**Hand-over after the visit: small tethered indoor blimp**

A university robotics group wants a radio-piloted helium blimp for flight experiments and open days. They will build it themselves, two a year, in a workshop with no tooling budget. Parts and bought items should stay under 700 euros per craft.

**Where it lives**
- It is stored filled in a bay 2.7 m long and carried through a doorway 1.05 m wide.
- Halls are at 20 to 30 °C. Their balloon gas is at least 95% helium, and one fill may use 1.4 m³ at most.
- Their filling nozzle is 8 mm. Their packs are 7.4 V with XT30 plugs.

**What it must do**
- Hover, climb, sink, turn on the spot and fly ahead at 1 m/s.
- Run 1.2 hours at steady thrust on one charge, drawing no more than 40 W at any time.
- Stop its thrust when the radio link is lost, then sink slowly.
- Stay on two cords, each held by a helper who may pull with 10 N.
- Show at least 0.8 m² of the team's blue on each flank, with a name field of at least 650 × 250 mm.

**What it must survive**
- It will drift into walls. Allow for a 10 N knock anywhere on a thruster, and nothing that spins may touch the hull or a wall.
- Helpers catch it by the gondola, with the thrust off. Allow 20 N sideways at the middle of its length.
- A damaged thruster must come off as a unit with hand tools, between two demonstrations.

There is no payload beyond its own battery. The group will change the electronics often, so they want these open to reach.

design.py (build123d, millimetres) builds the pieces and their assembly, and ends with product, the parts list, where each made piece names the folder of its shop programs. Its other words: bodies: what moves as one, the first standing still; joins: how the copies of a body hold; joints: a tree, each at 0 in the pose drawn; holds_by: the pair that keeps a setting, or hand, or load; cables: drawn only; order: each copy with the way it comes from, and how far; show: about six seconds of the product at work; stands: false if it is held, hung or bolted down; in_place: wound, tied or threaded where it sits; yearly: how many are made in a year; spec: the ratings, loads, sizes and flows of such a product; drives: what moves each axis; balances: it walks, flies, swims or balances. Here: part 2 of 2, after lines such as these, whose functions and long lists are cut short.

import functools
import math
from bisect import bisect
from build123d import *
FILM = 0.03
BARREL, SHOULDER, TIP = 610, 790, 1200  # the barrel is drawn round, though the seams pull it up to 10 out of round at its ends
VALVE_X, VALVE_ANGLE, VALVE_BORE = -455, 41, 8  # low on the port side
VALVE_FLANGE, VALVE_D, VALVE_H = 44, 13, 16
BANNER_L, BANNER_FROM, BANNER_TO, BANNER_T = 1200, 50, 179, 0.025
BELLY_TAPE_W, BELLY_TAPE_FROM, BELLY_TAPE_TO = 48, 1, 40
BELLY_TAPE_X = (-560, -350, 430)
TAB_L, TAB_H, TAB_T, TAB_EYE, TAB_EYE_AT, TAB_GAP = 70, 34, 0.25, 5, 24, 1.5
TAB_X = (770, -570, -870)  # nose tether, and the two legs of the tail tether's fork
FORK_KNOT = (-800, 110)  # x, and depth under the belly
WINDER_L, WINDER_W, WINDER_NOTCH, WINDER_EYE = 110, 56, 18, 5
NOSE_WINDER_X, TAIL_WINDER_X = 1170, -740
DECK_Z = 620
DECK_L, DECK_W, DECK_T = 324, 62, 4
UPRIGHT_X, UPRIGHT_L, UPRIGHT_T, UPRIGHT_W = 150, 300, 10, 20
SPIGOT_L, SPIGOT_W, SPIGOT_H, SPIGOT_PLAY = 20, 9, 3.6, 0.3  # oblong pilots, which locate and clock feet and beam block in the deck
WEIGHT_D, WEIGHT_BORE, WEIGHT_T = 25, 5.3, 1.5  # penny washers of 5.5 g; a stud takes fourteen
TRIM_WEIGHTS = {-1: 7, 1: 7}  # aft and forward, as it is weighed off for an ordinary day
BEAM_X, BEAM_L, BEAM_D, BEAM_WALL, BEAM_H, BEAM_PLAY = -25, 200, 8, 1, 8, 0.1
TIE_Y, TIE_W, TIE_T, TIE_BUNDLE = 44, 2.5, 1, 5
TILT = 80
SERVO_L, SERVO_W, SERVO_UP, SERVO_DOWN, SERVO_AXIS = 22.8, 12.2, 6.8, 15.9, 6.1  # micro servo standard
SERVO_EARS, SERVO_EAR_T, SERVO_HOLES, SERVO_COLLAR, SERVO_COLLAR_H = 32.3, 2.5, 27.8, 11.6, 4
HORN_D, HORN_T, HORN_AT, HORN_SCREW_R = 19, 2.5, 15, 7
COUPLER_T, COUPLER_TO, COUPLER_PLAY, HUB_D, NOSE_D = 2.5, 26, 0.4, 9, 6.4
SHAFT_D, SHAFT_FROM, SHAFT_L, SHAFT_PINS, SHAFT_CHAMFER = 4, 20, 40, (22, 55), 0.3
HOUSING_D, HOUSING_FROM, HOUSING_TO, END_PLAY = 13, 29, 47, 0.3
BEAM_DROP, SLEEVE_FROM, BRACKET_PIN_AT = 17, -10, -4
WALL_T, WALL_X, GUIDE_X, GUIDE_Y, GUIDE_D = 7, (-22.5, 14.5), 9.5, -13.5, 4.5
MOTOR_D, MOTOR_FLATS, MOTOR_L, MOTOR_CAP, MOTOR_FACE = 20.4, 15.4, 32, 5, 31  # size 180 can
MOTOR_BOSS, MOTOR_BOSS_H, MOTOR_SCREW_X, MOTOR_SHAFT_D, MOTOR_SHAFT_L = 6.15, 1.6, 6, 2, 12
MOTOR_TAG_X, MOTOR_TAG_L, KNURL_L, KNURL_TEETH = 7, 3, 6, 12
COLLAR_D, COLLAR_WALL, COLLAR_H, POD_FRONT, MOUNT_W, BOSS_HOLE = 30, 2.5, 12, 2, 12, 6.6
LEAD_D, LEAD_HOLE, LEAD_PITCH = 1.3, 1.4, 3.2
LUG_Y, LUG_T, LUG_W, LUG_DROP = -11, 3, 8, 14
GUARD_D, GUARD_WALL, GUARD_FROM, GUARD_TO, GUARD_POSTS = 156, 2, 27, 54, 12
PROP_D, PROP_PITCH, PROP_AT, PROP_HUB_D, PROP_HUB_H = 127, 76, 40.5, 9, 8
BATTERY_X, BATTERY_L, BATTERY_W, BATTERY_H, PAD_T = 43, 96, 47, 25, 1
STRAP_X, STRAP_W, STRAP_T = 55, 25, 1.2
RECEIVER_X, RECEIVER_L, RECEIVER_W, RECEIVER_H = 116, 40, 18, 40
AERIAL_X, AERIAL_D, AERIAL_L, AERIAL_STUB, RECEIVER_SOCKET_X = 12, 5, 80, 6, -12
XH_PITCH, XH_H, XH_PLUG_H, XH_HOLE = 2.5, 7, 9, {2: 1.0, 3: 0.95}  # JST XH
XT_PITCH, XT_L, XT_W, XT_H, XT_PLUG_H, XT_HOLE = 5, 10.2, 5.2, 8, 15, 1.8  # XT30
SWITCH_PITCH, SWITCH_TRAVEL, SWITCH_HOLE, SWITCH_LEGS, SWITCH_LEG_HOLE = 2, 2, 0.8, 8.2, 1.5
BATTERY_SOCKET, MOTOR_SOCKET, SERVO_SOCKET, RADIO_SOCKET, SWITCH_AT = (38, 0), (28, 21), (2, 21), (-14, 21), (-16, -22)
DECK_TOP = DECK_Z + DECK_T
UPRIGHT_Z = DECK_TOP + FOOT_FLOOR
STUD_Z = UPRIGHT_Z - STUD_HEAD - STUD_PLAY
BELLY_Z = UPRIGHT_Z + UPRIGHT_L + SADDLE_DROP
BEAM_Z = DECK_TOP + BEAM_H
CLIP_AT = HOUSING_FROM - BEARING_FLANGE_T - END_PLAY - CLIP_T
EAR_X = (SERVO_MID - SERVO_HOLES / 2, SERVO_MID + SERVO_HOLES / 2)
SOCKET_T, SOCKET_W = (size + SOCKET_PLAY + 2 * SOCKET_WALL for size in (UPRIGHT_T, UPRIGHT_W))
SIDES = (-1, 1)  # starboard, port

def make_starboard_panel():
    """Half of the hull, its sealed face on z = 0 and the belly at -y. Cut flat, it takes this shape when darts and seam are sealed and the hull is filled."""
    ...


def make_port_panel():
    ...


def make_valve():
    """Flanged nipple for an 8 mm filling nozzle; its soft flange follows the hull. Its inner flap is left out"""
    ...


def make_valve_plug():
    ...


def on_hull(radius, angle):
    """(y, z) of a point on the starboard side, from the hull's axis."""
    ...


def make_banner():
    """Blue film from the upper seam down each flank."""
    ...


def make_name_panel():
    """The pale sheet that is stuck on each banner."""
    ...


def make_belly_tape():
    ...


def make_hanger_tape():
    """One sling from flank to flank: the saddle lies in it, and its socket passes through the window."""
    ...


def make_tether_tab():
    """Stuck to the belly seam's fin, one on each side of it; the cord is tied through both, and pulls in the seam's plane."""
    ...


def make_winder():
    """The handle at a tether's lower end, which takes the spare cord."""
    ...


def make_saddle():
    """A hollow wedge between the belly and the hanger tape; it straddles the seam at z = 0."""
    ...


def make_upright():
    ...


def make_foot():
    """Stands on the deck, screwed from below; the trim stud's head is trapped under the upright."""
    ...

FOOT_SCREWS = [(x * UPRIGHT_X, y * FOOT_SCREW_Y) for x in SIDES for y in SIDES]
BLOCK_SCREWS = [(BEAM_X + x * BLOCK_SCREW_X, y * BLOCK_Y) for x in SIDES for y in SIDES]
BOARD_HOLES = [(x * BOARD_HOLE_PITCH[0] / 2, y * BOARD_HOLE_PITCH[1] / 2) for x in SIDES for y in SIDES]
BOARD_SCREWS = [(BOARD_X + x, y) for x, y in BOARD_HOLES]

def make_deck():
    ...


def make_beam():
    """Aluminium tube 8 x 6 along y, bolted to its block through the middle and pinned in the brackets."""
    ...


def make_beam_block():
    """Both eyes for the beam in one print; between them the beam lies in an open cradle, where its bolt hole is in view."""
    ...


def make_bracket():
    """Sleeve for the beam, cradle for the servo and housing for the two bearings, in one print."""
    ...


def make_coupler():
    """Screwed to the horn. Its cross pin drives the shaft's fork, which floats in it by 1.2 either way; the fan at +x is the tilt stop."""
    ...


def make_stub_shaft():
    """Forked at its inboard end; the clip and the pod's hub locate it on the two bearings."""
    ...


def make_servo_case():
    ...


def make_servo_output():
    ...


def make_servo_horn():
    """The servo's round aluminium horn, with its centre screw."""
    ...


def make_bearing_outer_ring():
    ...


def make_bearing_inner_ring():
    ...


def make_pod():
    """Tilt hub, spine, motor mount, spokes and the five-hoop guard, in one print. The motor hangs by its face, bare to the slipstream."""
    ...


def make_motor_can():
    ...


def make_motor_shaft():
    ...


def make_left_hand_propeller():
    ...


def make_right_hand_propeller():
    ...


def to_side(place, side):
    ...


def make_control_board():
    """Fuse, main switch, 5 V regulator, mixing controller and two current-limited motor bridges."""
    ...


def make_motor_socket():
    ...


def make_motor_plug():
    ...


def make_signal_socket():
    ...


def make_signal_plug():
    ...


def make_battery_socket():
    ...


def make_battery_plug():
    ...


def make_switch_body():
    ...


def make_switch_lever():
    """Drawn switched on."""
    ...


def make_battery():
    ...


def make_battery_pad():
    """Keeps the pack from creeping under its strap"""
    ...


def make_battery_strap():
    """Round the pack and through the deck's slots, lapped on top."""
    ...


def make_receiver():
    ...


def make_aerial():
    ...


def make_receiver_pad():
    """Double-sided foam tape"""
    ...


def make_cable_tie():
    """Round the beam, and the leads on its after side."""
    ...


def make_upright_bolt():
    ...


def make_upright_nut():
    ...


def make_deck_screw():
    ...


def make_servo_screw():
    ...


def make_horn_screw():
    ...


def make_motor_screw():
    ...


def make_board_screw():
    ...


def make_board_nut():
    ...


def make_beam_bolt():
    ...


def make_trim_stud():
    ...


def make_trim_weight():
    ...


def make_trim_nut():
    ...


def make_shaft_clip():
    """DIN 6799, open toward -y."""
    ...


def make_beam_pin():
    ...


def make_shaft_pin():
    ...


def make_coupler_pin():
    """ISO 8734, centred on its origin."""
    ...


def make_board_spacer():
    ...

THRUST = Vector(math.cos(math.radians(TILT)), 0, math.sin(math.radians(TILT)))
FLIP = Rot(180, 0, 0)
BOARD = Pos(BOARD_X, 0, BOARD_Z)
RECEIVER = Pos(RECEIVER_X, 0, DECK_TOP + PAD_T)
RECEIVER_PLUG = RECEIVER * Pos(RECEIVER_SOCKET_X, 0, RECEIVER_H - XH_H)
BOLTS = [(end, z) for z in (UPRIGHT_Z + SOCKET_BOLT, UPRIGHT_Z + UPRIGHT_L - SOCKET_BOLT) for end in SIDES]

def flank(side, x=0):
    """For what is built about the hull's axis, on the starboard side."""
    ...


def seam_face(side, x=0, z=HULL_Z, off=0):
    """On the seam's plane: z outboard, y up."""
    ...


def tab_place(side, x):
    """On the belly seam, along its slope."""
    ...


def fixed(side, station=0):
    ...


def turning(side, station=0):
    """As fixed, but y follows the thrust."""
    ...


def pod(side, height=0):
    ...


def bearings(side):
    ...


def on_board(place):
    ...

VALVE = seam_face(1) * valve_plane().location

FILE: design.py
SIGNAL_SOCKETS = [on_board(to_side(SERVO_SOCKET, -1)), on_board(SERVO_SOCKET), on_board(RADIO_SOCKET)]

if __name__ == "__main__":
    banner, name_panel, belly_tape, hanger_tape, tab = make_banner(), make_name_panel(), make_belly_tape(), make_hanger_tape(), make_tether_tab()
    saddle, upright, foot, winder = make_saddle(), make_upright(), make_foot(), make_winder()
    bracket, coupler, stub_shaft, guard = make_bracket(), make_coupler(), make_stub_shaft(), make_pod()
    servo_case, servo_output, servo_horn = make_servo_case(), make_servo_output(), make_servo_horn()
    outer_ring, inner_ring, motor_can, motor_shaft = make_bearing_outer_ring(), make_bearing_inner_ring(), make_motor_can(), make_motor_shaft()
    motor_socket, motor_plug, signal_socket, signal_plug = make_motor_socket(), make_motor_plug(), make_signal_socket(), make_signal_plug()
    bolt, nut, deck_screw, beam_pin, shaft_pin = make_upright_bolt(), make_upright_nut(), make_deck_screw(), make_beam_pin(), make_shaft_pin()
    servo_screw, horn_screw, motor_screw = make_servo_screw(), make_horn_screw(), make_motor_screw()
    spacer, board_screw, board_nut, tie = make_board_spacer(), make_board_screw(), make_board_nut(), make_cable_tie()
    stud, weight, trim_nut, clip, coupler_pin = make_trim_stud(), make_trim_weight(), make_trim_nut(), make_shaft_clip(), make_coupler_pin()
    assembly = Compound(children=[
        seam_face(-1) * make_starboard_panel(),  # Starboard panel-1
        seam_face(1) * make_port_panel(),  # Port panel-1
        VALVE * make_valve(),  # Valve-1
        VALVE * Pos(0, 0, VALVE_H) * make_valve_plug(),  # Valve plug-1
        *[flank(s) * banner for s in SIDES],  # Banner
        *[flank(s) * name_panel for s in SIDES],  # Name panel
        *[flank(s, x) * belly_tape for s in SIDES for x in BELLY_TAPE_X],  # Belly tape
        *[Pos(end * UPRIGHT_X, 0, BELLY_Z) * hanger_tape for end in SIDES],  # Hanger tape
        *[tab_place(s, x) * Pos(0, 0, FILM) * tab for s in SIDES for x in TAB_X],  # Tether tab
        *[Pos(x, 2 * WINDER_EYE - WINDER_W / 2, 0) * winder for x in (NOSE_WINDER_X, TAIL_WINDER_X)],  # Winder
        *[Pos(end * UPRIGHT_X, 0, BELLY_Z) * saddle for end in SIDES],  # Saddle
        *[Pos(end * UPRIGHT_X, 0, UPRIGHT_Z) * upright for end in SIDES],  # Upright
        *[Pos(end * UPRIGHT_X, 0, DECK_TOP) * foot for end in SIDES],  # Foot
        *[Location((end * (UPRIGHT_X + SOCKET_T / 2), 0, z), (0, 90 * end, 0)) * bolt for end, z in BOLTS],  # Upright bolt
        *[Location((end * (UPRIGHT_X - SOCKET_T / 2), 0, z), (0, -90 * end, 0)) * nut for end, z in BOLTS],  # Upright nut
        Pos(0, 0, DECK_Z) * make_deck(),  # Deck-1
        *[Pos(end * UPRIGHT_X, 0, STUD_Z) * stud for end in SIDES],  # Trim stud
        *[Pos(end * UPRIGHT_X, 0, DECK_Z - k * WEIGHT_T) * FLIP * weight for end in SIDES for k in range(TRIM_WEIGHTS[end])],  # Trim weight
        *[Pos(end * UPRIGHT_X, 0, DECK_Z - TRIM_WEIGHTS[end] * WEIGHT_T) * FLIP * trim_nut for end in SIDES],  # Trim nut
        *[Pos(x, y, DECK_Z) * FLIP * deck_screw for x, y in FOOT_SCREWS + BLOCK_SCREWS],  # Deck screw
        Pos(BEAM_X, 0, DECK_TOP) * make_beam_block(),  # Beam block-1
        Pos(BEAM_X, 0, BEAM_Z) * make_beam(),  # Beam-1
        Pos(BEAM_X, 0, BEAM_Z + BEAM_D / 2) * make_beam_bolt(),  # Beam bolt-1
        Pos(BEAM_X, 0, DECK_TOP - SPIGOT_H) * FLIP * board_nut,  # Beam nut-1
        *[fixed(s, BRACKET_PIN_AT) * Location((0, -BEAM_DROP, 0), (0, 90, 0)) * beam_pin for s in SIDES],  # Beam pin
        *[fixed(s) * bracket for s in SIDES],  # Bracket
        *[fixed(s) * servo_case for s in SIDES],  # Servo case
        *[fixed(s) * Pos(x, 0, 0) * FLIP * servo_screw for s in SIDES for x in EAR_X],  # Servo screw
        *[turning(s) * servo_output for s in SIDES],  # Servo output
        *[turning(s) * servo_horn for s in SIDES],  # Servo horn
        *[turning(s) * Rot(0, 0, 90 - 90 * s) * coupler for s in SIDES],  # Coupler
        *[turning(s, HORN_AT + COUPLER_T) * Pos(x * HORN_SCREW_R, 0, 0) * horn_screw for s in SIDES for x in SIDES],  # Horn screw
        *[place * outer_ring for s in SIDES for place in bearings(s)],  # Bearing outer ring
        *[place * inner_ring for s in SIDES for place in bearings(s)],  # Bearing inner ring
        *[turning(s, SHAFT_FROM) * stub_shaft for s in SIDES],  # Stub shaft
        *[turning(s, CLIP_AT) * clip for s in SIDES],  # Shaft clip
        *[turning(s, SHAFT_PINS[0]) * Rot(90, 0, 0) * coupler_pin for s in SIDES],  # Coupler pin
        *[turning(s, SHAFT_PINS[1]) * Rot(90, 0, 0) * shaft_pin for s in SIDES],  # Shaft pin
        *[pod(s) * guard for s in SIDES],  # Pod
        *[pod(s, MOTOR_FACE) * motor_can for s in SIDES],  # Motor can
        *[pod(s, MOTOR_FACE) * motor_shaft for s in SIDES],  # Motor shaft
        *[pod(s, MOTOR_FACE + POD_FRONT) * Pos(x * MOTOR_SCREW_X, 0, 0) * motor_screw for s in SIDES for x in SIDES],  # Motor screw
        pod(-1, PROP_AT) * make_right_hand_propeller(),  # Right-hand propeller-1
        pod(1, PROP_AT) * make_left_hand_propeller(),  # Left-hand propeller-1
        *[Pos(x, y, DECK_TOP) * spacer for x, y in BOARD_SCREWS],  # Board spacer
        BOARD * make_control_board(),  # Control board-1
        *[on_board(place) * board_screw for place in BOARD_HOLES],  # Board screw
        *[Pos(x, y, DECK_Z) * FLIP * board_nut for x, y in BOARD_SCREWS],  # Board nut
        on_board(BATTERY_SOCKET) * make_battery_socket(),  # Battery socket-1
        on_board(BATTERY_SOCKET) * make_battery_plug(),  # Battery plug-1
        *[on_board(to_side(MOTOR_SOCKET, s)) * motor_socket for s in SIDES],  # Motor socket
        *[on_board(to_side(MOTOR_SOCKET, s)) * motor_plug for s in SIDES],  # Motor plug
        *[place * signal_socket for place in SIGNAL_SOCKETS],  # Signal socket
        *[place * signal_plug for place in (*SIGNAL_SOCKETS, RECEIVER_PLUG)],  # Signal plug
        on_board(SWITCH_AT) * make_switch_body(),  # Switch body-1
        on_board(SWITCH_AT) * make_switch_lever(),  # Switch lever-1
        Pos(BATTERY_X, 0, DECK_TOP) * make_battery_pad(),  # Battery pad-1
        Pos(BATTERY_X, 0, DECK_TOP + PAD_T) * make_battery(),  # Battery-1
        Pos(STRAP_X, 0, DECK_Z) * make_battery_strap(),  # Battery strap-1
        Pos(RECEIVER_X, 0, DECK_TOP) * make_receiver_pad(),  # Receiver pad-1
        RECEIVER * make_receiver(),  # Receiver-1
        RECEIVER * Pos(AERIAL_X, 0, RECEIVER_H) * make_aerial(),  # Aerial-1
        *[Pos(BEAM_X, s * TIE_Y, BEAM_Z) * tie for s in SIDES],  # Cable tie
    ])


# ---------------------------------------------------------------- product

def copies(name, *numbers):
    return [f"{name}-{n}" for n in numbers]


def put(what, way=None, travel=30):
    what = [what] if isinstance(what, str) else what
    return {"put": what, "from": list(way), "travel": travel} if way else {"put": what}


def via(body, place, point, heading):
    """A cable's point and heading, given in the frame of a place."""
    at = (place * Pos(*point)).position
    return [body, list(at), list(((place * Pos(*(Vector(point) + Vector(heading)))).position - at).normalized())]


def outward(side, angle):
    y, z = on_hull(1, angle)
    return 0, -side * y, z


ABOVE, BELOW, WORLD = (0, 0, 1), (0, 0, -1), Location()
THRUSTERS = [(-1, "starboard", 1, "Right-hand propeller-1"), (1, "port", 2, "Left-hand propeller-1")]  # side, name, copy number, propeller
CORE_D, CORES = 1.1, [(-1, "white"), (0, "red"), (1, "black")]  # three-way leads: signal, 5 V, ground
PANELS = {-1: "Starboard panel-1", 1: "Port panel-1"}


def thruster_steps(side, name, n, prop):
    """Both cross pins are fitted on the bench, so that no pressing force reaches a bearing or the servo."""
    out, back, inner, outer = (0, side, 0), (0, -side, 0), 2 * n - 1, 2 * n
    return [
        {"group": f"{name} coupler", "steps": [put(f"Coupler-{n}"), put(f"Coupler pin-{n}", THRUST)]},
        {"group": f"{name} servo", "steps": [
            put([f"Servo case-{n}", f"Servo output-{n}", f"Servo horn-{n}"]), put(f"@{name} coupler", out), put(copies("Horn screw", inner, outer), out)]},
        {"group": f"{name} pod", "steps": [
            put(f"Pod-{n}"), put(f"Stub shaft-{n}", back), put(f"Shaft pin-{n}", -THRUST),
            put([f"Motor can-{n}", f"Motor shaft-{n}"], -THRUST, 60), put(copies("Motor screw", inner, outer), THRUST)]},
        {"group": f"{name} thruster", "steps": [
            put(f"Bracket-{n}"),
            put([f"Bearing outer ring-{inner}", f"Bearing inner ring-{inner}"], back, 45),
            put([f"Bearing outer ring-{outer}", f"Bearing inner ring-{outer}"], out),
            put(f"@{name} servo", ABOVE), put(f"@{name} pod", out, 40),  # the shaft lines up the servo, and the bearings while their epoxy cures
            put(f"Shaft clip-{n}", THRUST, 10), put(copies("Servo screw", inner, outer), back), put(prop, THRUST)]},
    ]


def trim_steps(n, end):
    first = 1 + (n - 1) * TRIM_WEIGHTS[-1]
    return [*(put(f"Trim weight-{first + k}", BELOW) for k in range(TRIM_WEIGHTS[end])), put(f"Trim nut-{n}", BELOW)]


def hull_steps(side, n):
    return [
        put(f"Banner-{n}", outward(side, (BANNER_FROM + BANNER_TO) / 2), 300), put(f"Name panel-{n}", (0, side, 0), 60),
        put(copies("Belly tape", *range(3 * n - 2, 3 * n + 1)), outward(side, BELLY_TAPE_TO), 60),
        put(copies("Tether tab", *range(3 * n - 2, 3 * n + 1)), BELOW, 40),
    ]


def thruster_joins(side, name, n, prop):
    pair = (2 * n - 1, 2 * n)
    return [
        *[[f"Bearing outer ring-{k}", f"Bracket-{n}", "glue"] for k in pair],
        [f"Coupler pin-{n}", f"Coupler-{n}", "glue"], [f"Stub shaft-{n}", f"Pod-{n}", "glue"], [f"Shaft clip-{n}", f"Stub shaft-{n}", "snap"],
        *[[f"Shaft pin-{n}", held, "press"] for held in (f"Pod-{n}", f"Stub shaft-{n}")],
        *[[f"Beam pin-{n}", held, "press"] for held in (f"Bracket-{n}", "Beam-1")],
        [prop, f"Motor shaft-{n}", "press"], [f"Cable tie-{n}", "Beam-1", "tie"],
        [f"Motor socket-{n}", "Control board-1", "solder"], [f"Motor plug-{n}", f"Motor socket-{n}", "press"],
        [f"Banner-{n}", PANELS[side], "glue"], [f"Name panel-{n}", f"Banner-{n}", "glue"],
        *[[f"{piece}-{k}", PANELS[side], "glue"] for piece in ("Belly tape", "Tether tab") for k in range(3 * n - 2, 3 * n + 1)],
    ]


def thruster_cables(side, name, n, prop):
    """Two motor leads, which loop round the tilt axis, and the servo's three cores; all are tied to the beam."""
    inboard, beam, cables = (0, -side, 0), Pos(BEAM_X, 0, BEAM_Z), []
    for pole, colour in ((-1, "black"), (1, "red")):
        cables.append({"d": LEAD_D, "finish": f"{colour} plastic", "through": [
            via(f"{name} pod", pod(side, MOTOR_FACE - MOTOR_L), (pole * MOTOR_TAG_X, 0, -MOTOR_TAG_L), BELOW),
            *(via(f"{name} pod", pod(side), (pole * LEAD_PITCH / 2, y, -LUG_DROP), (0, -1, 0)) for y in (LUG_Y, LUG_Y - LUG_T)),
            via("frame", fixed(side), (side * 28, -5 + pole, 35), BELOW),  # the loop that the half turn takes up
            via("frame", fixed(side), (side * GUIDE_X, GUIDE_Y + 0.8 * pole, SERVO_EAR_T + WALL_T + 2), BELOW),
            via("frame", fixed(side), (side * GUIDE_X, GUIDE_Y + 0.8 * pole, -4), BELOW),
            via("frame", beam, (-7.5, side * TIE_Y, 0.8 * pole - 0.8), inboard),
            via("frame", on_board(to_side(MOTOR_SOCKET, side)), (pole * XH_PITCH / 2 + 7, side * 7, XH_PLUG_H + 8), (-1, -side, 0)),
            via("frame", on_board(to_side(MOTOR_SOCKET, side)), (pole * XH_PITCH / 2, 0, XH_PLUG_H), BELOW)]})
    for core, colour in CORES:
        cables.append({"d": CORE_D, "finish": f"{colour} plastic", "through": [
            via("frame", fixed(side), (SERVO_AXIS, core * CORE_D, 4 - SERVO_DOWN), (1, 0, 0)),
            via("frame", fixed(side), (SERVO_AXIS + 7, core * CORE_D - 2, -SERVO_DOWN - 4), (0, -0.3, -1)),
            *(via("frame", beam, (core - 5.6, side * (TIE_Y + step), 2.3 + core / 2), inboard) for step in (2, -2)),
            via("frame", on_board(to_side(SERVO_SOCKET, side)), (20, side * 10, XH_PLUG_H + 14 - core * CORE_D), (-1, 0, 0.2)),
            via("frame", on_board(to_side(SERVO_SOCKET, side)), (core * XH_PITCH, 0, XH_PLUG_H), BELOW)]})
    return cables


def cord(start, end):
    way = list((Vector(end) - Vector(start)).normalized())
    return {"d": 2, "finish": "white plastic", "through": [["frame", list(start), way], ["frame", list(end), way]]}


EYES = [tuple((tab_place(1, x) * Pos(0, -TAB_EYE_AT, 0)).position) for x in TAB_X]
KNOT = (FORK_KNOT[0], 0, BELLY_Z - FORK_KNOT[1])
SERVO = "hobby servo micro 14 g, metal gears, 180 degrees, round aluminium horn, 0.25 N m at 5 V"
MOTOR = "small brushed DC motor 180, 7.4 V, 16000 rpm, knurled 2 mm shaft, with suppression capacitors"
BEARING = "flanged ball bearing MF84ZZ 4 x 8 x 3"
SWITCH = "board slide switch SPDT OS102011MS2Q, 12 V 0.1 A"
RADIO = "2.4 GHz radio control receiver, 5 V 0.1 A, serial output, with rod aerial"
FILL_VALVE = "inflation valve 8 mm with flap and plug, self-adhesive flange"


def made(name, material, finish, **more):
    return {name: {"folder": name.lower().replace(" ", "_"), "material": material, "finish": finish, **more}}


def bought(name, sold_as, material, finish, grams, **more):
    return {name: {"bought": sold_as, "material": material, "finish": finish, "grams": grams, **more}}


def tapped_m2(radius, start, end):
    return [{"male": False, "d": 2, "pitch": 0.4, "from": [x * radius, 0, start], "to": [x * radius, 0, end]} for x in SIDES]


product = {
    "name": "Tethered indoor blimp",
    "yearly": 2,
    "pieces": {
        # Polyester film, bought metallised and faced with polyethylene. The ends are not set by a tool: the gas shapes them
        **made("Starboard panel", "PET", "silver", flexible=True, set=True),
        **made("Port panel", "PET", "silver", flexible=True, set=True),
        # Banners and tapes take their curve from the hull
        **made("Banner", "PET", "#2f7fe8 plastic", flexible=True),
        **made("Name panel", "PET", "#62ccf5 plastic", flexible=True),
        **made("Belly tape", "PET", "#d2a56e plastic", flexible=True),
        **made("Hanger tape", "PET", "#c88f48 plastic", flexible=True),
        **made("Tether tab", "PET", "#d2a56e plastic", flexible=True),
        **made("Winder", "plywood", "maple"),
        **made("Saddle", "PA12", "white plastic"),
        **made("Upright", "spruce", "spruce"),
        **made("Foot", "PA12", "white plastic"),
        **made("Deck", "plywood", "beech"),
        **made("Beam block", "PA12", "black plastic"),
        **made("Beam", "aluminium 6063-T6", "aluminium"),
        **made("Bracket", "PA12", "black plastic"),
        **made("Coupler", "PA12", "black plastic"),
        **made("Stub shaft", "stainless steel 420", "stainless steel"),
        **made("Pod", "PA12", "white plastic"),
        **made("Control board", "FR4", "white plastic"),
        **made("Battery pad", "rubber", "black rubber"),
        **made("Receiver pad", "foam", "grey foam"),
        **bought("Valve", FILL_VALVE, "TPU", "white plastic", 3),
        **bought("Valve plug", FILL_VALVE, "TPU", "white plastic", 0.8),
        **bought("Servo case", SERVO, "PA6-GF30", "black plastic", 12.7),
        **bought("Servo output", SERVO, "brass", "brass", 0.7),
        **bought("Servo horn", SERVO, "aluminium", "aluminium", 2, threads=tapped_m2(HORN_SCREW_R, HORN_AT, HORN_AT - HORN_T)),
        **bought("Bearing outer ring", BEARING, "steel", "steel", 0.45),
        **bought("Bearing inner ring", BEARING, "steel", "steel", 0.2),
        **bought("Motor can", MOTOR, "steel", "zinc steel", 31, threads=tapped_m2(MOTOR_SCREW_X, 0, -3)),
        **bought("Motor shaft", MOTOR, "steel", "steel", 0.4),
        **bought("Right-hand propeller", "propeller 5 x 3 inch, right hand, press-on 2 mm bore", "PA6", "dark grey plastic", 3),
        **bought("Left-hand propeller", "propeller 5 x 3 inch, left hand, press-on 2 mm bore", "PA6", "dark grey plastic", 3),
        **bought("Battery", "lithium polymer pack 2S 7.4 V 4200 mAh, with protection board, thermistor and leads", "ABS", "black plastic", 210),
        **bought("Battery strap", "hook-and-loop strap 25 x 200", "fabric", "#c8402a fabric", 3, flexible=True),
        **bought("Receiver", RADIO, "ABS", "#2f5fb5 plastic", 14),
        **bought("Aerial", RADIO, "TPE", "black plastic", 3),
        **bought("Battery socket", "XT30UPB-M board connector, 15 A", "PA6", "yellow plastic", 1),
        **bought("Battery plug", "XT30U-F plug, 15 A", "PA6", "yellow plastic", 1.2),
        **bought("Motor socket", "JST XH board header 2-way, 3 A", "PA6", "white plastic", 0.3),
        **bought("Motor plug", "JST XH plug 2-way, 3 A", "PA6", "white plastic", 0.3),
        **bought("Signal socket", "JST XH board header 3-way, 3 A", "PA6", "white plastic", 0.4),
        **bought("Signal plug", "JST XH plug 3-way, 3 A", "PA6", "white plastic", 0.4),
        **bought("Switch body", SWITCH, "zinc steel", "zinc steel", 0.5),
        **bought("Switch lever", SWITCH, "POM", "red plastic", 0.1),
        **bought("Beam pin", "slotted spring pin ISO 8752 2 x 12", "spring steel", "blackened steel", 0.2, flexible=True),
        **bought("Shaft pin", "slotted spring pin ISO 8752 1.5 x 8", "spring steel", "blackened steel", 0.07, flexible=True),
        **bought("Coupler pin", "hardened dowel pin 1.5 m6 x 8, steel, ISO 8734", "hardened steel, 60 HRC", "ground steel", 0.11),
        **bought("Board spacer", "round spacer M2.5 x 5, bore 2.7, outside 5, nylon", "PA6", "white plastic", 0.08),
        **bought("Cable tie", "cable tie 2.5 x 100, nylon, 80 N", "PA6", "white plastic", 0.2, flexible=True),
        **bought("Trim weight", "large or penny washer M5, 25 x 1.5, zinc steel", "steel", "zinc steel", 5.5),
        "Trim stud": {"bought": "ISO4017 M5x35"},
        "Trim nut": {"bought": "ISO7040 M5"},
        "Shaft clip": {"bought": "DIN6799 3.2"},
        "Beam bolt": {"bought": "ISO7045 M2.5x20"},
        "Beam nut": {"bought": "ISO10511 M2.5"},
        "Upright bolt": {"bought": "ISO7045 M3x20"},
        "Upright nut": {"bought": "ISO10511 M3"},
        "Deck screw": {"bought": "TAPPING 2.9x13"},
        "Servo screw": {"bought": "TAPPING 2x8"},
        "Horn screw": {"bought": "ISO7045 M2x5"},  # with threadlocker
        "Motor screw": {"bought": "ISO7045 M2x4"},  # with threadlocker
        "Board screw": {"bought": "ISO7045 M2.5x14"},
        "Board nut": {"bought": "ISO10511 M2.5"},
    },
    "bodies": {
        "frame": ["Deck-1"],
        **{f"{name} pod": [*(f"{piece}-{n}" for piece in ("Servo output", "Servo horn", "Coupler", "Coupler pin", "Stub shaft", "Shaft clip", "Shaft pin", "Pod", "Motor can")),
                           *(f"{piece}-{k}" for piece in ("Horn screw", "Bearing inner ring", "Motor screw") for k in (2 * n - 1, 2 * n))]
           for side, name, n, prop in THRUSTERS},
        **{f"{name} rotor": [f"Motor shaft-{n}", prop] for side, name, n, prop in THRUSTERS},
        "switch": ["Switch lever-1"],
    },
    "joins": [
        ["Starboard panel-1", "Port panel-1", "weld"],  # heat seal, polyethylene face to face
        ["Valve-1", "Port panel-1", "glue"],
        *[[f"Hanger tape-{k}", held, "glue"] for k in (1, 2) for held in (*PANELS.values(), f"Saddle-{k}")],
        *[join for thruster in THRUSTERS for join in thruster_joins(*thruster)],
        *[[part, "Control board-1", "solder"] for part in ("Battery socket-1", "Switch body-1", *copies("Signal socket", 1, 2, 3))],
        *[[f"Signal plug-{k}", f"Signal socket-{k}", "press"] for k in (1, 2, 3)],  # all plugs hold by their sprung contacts and pull out by hand
        ["Signal plug-4", "Receiver-1", "press"], ["Battery plug-1", "Battery socket-1", "press"],
        ["Battery pad-1", "Deck-1", "glue"], ["Battery strap-1", "Battery-1", "tie"], ["Battery strap-1", "Deck-1", "tie"],  # shut by hook and loop
        ["Receiver pad-1", "Deck-1", "glue"], ["Receiver-1", "Receiver pad-1", "glue"],
        ["Aerial-1", "Receiver-1", "press"],  # it comes fitted to the receiver
    ],
    "joints": [
        *[{"name": f"{name} tilt", "type": "hinge", "on": "frame", "moves": f"{name} pod", "at": list(fixed(side, HOUSING_FROM).position),
           "axis": [0, 1, 0], "range": [TILT - 90, TILT + 90]} for side, name, n, prop in THRUSTERS],  # from straight up, through ahead, to straight down
        *[{"name": f"{name} propeller", "type": "hinge", "on": f"{name} pod", "moves": f"{name} rotor", "at": list(pod(side, MOTOR_FACE).position),
           "axis": list(THRUST * -side)} for side, name, n, prop in THRUSTERS],
        {"name": "main switch", "type": "slide", "on": "frame", "moves": "switch", "at": list(on_board(SWITCH_AT).position), "axis": [1, 0, 0],
         "range": [-SWITCH_TRAVEL, 0], "holds_by": ["Switch lever-1", "Switch body-1"]},
    ],
    "drives": [
        *[{"joint": f"{name} tilt", "by": [f"Servo case-{n}", f"Servo output-{n}"], "rated": 0.08, "peak": 0.25, "speed": 500} for side, name, n, prop in THRUSTERS],
        # Steady: 7,500 rpm, 1.3 A and 0.5 N of thrust; 3 W warm the bare can by 30 K. In bursts: up to 8,200 rpm, 1.5 A and 0.6 N
        *[{"joint": f"{name} propeller", "by": [f"Motor can-{n}", f"Motor shaft-{n}"], "rated": 0.0045, "peak": 0.0054, "speed": 54000} for side, name, n, prop in THRUSTERS],
    ],
    "balances": True,
    "stands": False,
    # Battery rail: 2S pack, 7.4 V, 4.6 A at most; XT30 plug, 7 A fuse, then a 45 A MOSFET (0.3 W) that the main switch turns off, which stops all four drives.
    # 5 V rail: step-down converter on the board, 3 A; it feeds the controller, both servos (0.9 A each at stall) and the receiver (0.1 A).
    # Each propeller motor: its own MOSFET bridge (6 A, with dead time at every gate), a two-way plug (3 A) and two 0.35 mm2 leads. A shunt and a comparator end
    # each pulse at 1.5 A, also in a jam or a reversal; the controller allows over 1.3 A for 10 s in a minute, and stops a jammed motor after 1 s.
    # Each servo, with its own potentiometer: a controller output and a three-way plug and lead.
    # Receiver: a three-way lead to the controller's serial input; thrust stops when no data comes for 0.5 s. A divider measures the battery.
    "cables": [
        *[cable for thruster in THRUSTERS for cable in thruster_cables(*thruster)],
        *[{"d": 2.2, "finish": f"{colour} plastic", "through": [
            via("frame", WORLD, (BATTERY_X - BATTERY_L / 2, pole * XT_PITCH / 2, DECK_TOP + BATTERY_H - 4), (-1, 0, 0)),
            via("frame", on_board(BATTERY_SOCKET), (11, pole * XT_PITCH / 2, XT_PLUG_H + 11), (-1, 0, 0)),
            via("frame", on_board(BATTERY_SOCKET), (0, pole * XT_PITCH / 2, XT_PLUG_H), BELOW)]} for pole, colour in ((-1, "black"), (1, "red"))],
        *[{"d": CORE_D, "finish": f"{colour} plastic", "through": [
            via("frame", RECEIVER_PLUG, (core * XH_PITCH, 0, XH_PLUG_H), ABOVE),
            via("frame", RECEIVER_PLUG, (core * XH_PITCH, 12, XH_PLUG_H + 10), (0, 1, 0)),
            via("frame", RECEIVER_PLUG, (core * XH_PITCH - 6, BATTERY_W / 2 + 4, -8), (-0.6, 0, -1)),
            via("frame", WORLD, (STRAP_X, BATTERY_W / 2 + 4, DECK_TOP + 6 - core * CORE_D), (-1, 0, 0)),  # beside the pack, which lifts out freely
            via("frame", WORLD, (BEAM_X + 12, BATTERY_W / 2 + 2, DECK_TOP + 24 - core * CORE_D), (-1, -0.2, 0.5)),
            via("frame", on_board(RADIO_SOCKET), (14, core * CORE_D - 5, XH_PLUG_H + 14 - core * CORE_D), (-1, 0.2, 0)),
            via("frame", on_board(RADIO_SOCKET), (core * XH_PITCH, 0, XH_PLUG_H), BELOW)]} for core, colour in CORES],
        cord(EYES[0], (NOSE_WINDER_X, 0, DECK_T)), cord(EYES[1], KNOT), cord(EYES[2], KNOT), cord(KNOT, (TAIL_WINDER_X, 0, DECK_T)),
    ],
    "order": [
        *[step for thruster in THRUSTERS for step in thruster_steps(*thruster)],
        {"group": "board", "steps": [
            put("Control board-1"), put(["Battery socket-1", *copies("Motor socket", 1, 2), *copies("Signal socket", 1, 2, 3)], ABOVE),
            put(["Switch body-1", "Switch lever-1"], ABOVE)]},
        {"group": "gondola", "steps": [
            put("Deck-1"), put([*copies("Foot", 1, 2), "Beam block-1"], ABOVE), put(copies("Deck screw", *range(1, 9)), BELOW),
            put(copies("Trim stud", 1, 2), ABOVE, 70), put(copies("Upright", 1, 2), ABOVE, 40),
            *[step for k, end in zip((1, 2), SIDES) for step in (put(f"Upright bolt-{k}", (end, 0, 0)), put(f"Upright nut-{k}", (-end, 0, 0), 10))],
            put("Beam-1", (0, 1, 0), 140), put("Beam bolt-1", ABOVE), put("Beam nut-1", BELOW),
            put(copies("Board spacer", 1, 2, 3, 4), ABOVE), put("@board", ABOVE), put(copies("Board screw", 1, 2, 3, 4), ABOVE), put(copies("Board nut", 1, 2, 3, 4), BELOW),
            *[step for side, name, n, prop in THRUSTERS for step in (put(f"@{name} thruster", (0, side, 0), 45), put(f"Beam pin-{n}", (1, 0, 0)))],
            put(["Battery pad-1", "Receiver pad-1"], ABOVE), put(["Receiver-1", "Aerial-1"], ABOVE),
            put([*copies("Motor plug", 1, 2), *copies("Signal plug", 1, 2, 3, 4)], ABOVE),
            {"put": copies("Cable tie", 1, 2), "in_place": "tied"}]},
        put("Port panel-1"), put(["Valve-1", "Valve plug-1"], outward(1, VALVE_ANGLE)), put("Starboard panel-1", (0, -1, 0), 50),  # sealed flat, then filled
        *[step for side, name, n, prop in THRUSTERS for step in hull_steps(side, n)],
        put(copies("Saddle", 1, 2), BELOW), put(copies("Hanger tape", 1, 2), BELOW, 120),
        put("@gondola", BELOW, 40),
        *[step for k, end in zip((3, 4), SIDES) for step in (put(f"Upright bolt-{k}", (end, 0, 0)), put(f"Upright nut-{k}", (-end, 0, 0), 10))],
        put(copies("Winder", 1, 2), ABOVE),
        put("Battery-1", ABOVE), {"put": ["Battery strap-1"], "in_place": "threaded"}, put("Battery plug-1", ABOVE),
        *[step for n, end in zip((1, 2), SIDES) for step in trim_steps(n, end)],  # weighed off and levelled last
    ],
    "show": [
        {"move": {"starboard tilt": TILT - 90, "port tilt": TILT - 90, "starboard propeller": 1080, "port propeller": 1080}, "seconds": 1, "steady": True},
        {"move": {"starboard tilt": TILT, "port tilt": TILT, "starboard propeller": 2700, "port propeller": 2700}, "seconds": 1.5, "steady": True},
        {"move": {"starboard propeller": 3780, "port propeller": 1620}, "seconds": 1, "steady": True},
        {"move": {"starboard tilt": TILT + 90, "port tilt": TILT + 90, "starboard propeller": 5040, "port propeller": 2880}, "seconds": 1.2, "steady": True},
        {"move": {"starboard tilt": 0, "port tilt": 0, "starboard propeller": 6480, "port propeller": 4320}, "seconds": 1.4, "steady": True},
    ],
    # Lift: 1,216 g on an ordinary day, 1,160 g at 30 C with 95% gas, 1,260 g at best. Flying mass without trim weights: 1,147 g, with 17 g of adhesive,
    # 25 g of leads and board parts and 20 g of tether, less the winders. Fourteen weights leave it 8 g heavy and level; four to twenty-two cover that range.
    "spec": {"grams": 1216, "size": [2 * TIP, None, None], "volts": 7.4, "watts": 40, "run_hours": 1.2, "loads": [
        {"on": "Pod-1", "newtons": 10, "way": list(THRUST), "at": list((pod(-1, GUARD_FROM) * Pos(0, GUARD_D / 2, 0)).position)},  # a knock on the guard's rim
        {"on": "Pod-2", "newtons": 10, "way": [0, -1, 0], "at": list((pod(1, PROP_AT) * Pos(0, GUARD_D / 2, 0)).position)},  # a wall that meets the guard
        {"on": "Deck-1", "newtons": 20, "way": [0, 1, 0], "at": [0, -DECK_W / 2, DECK_Z]}]},  # a hand that catches the gondola
}
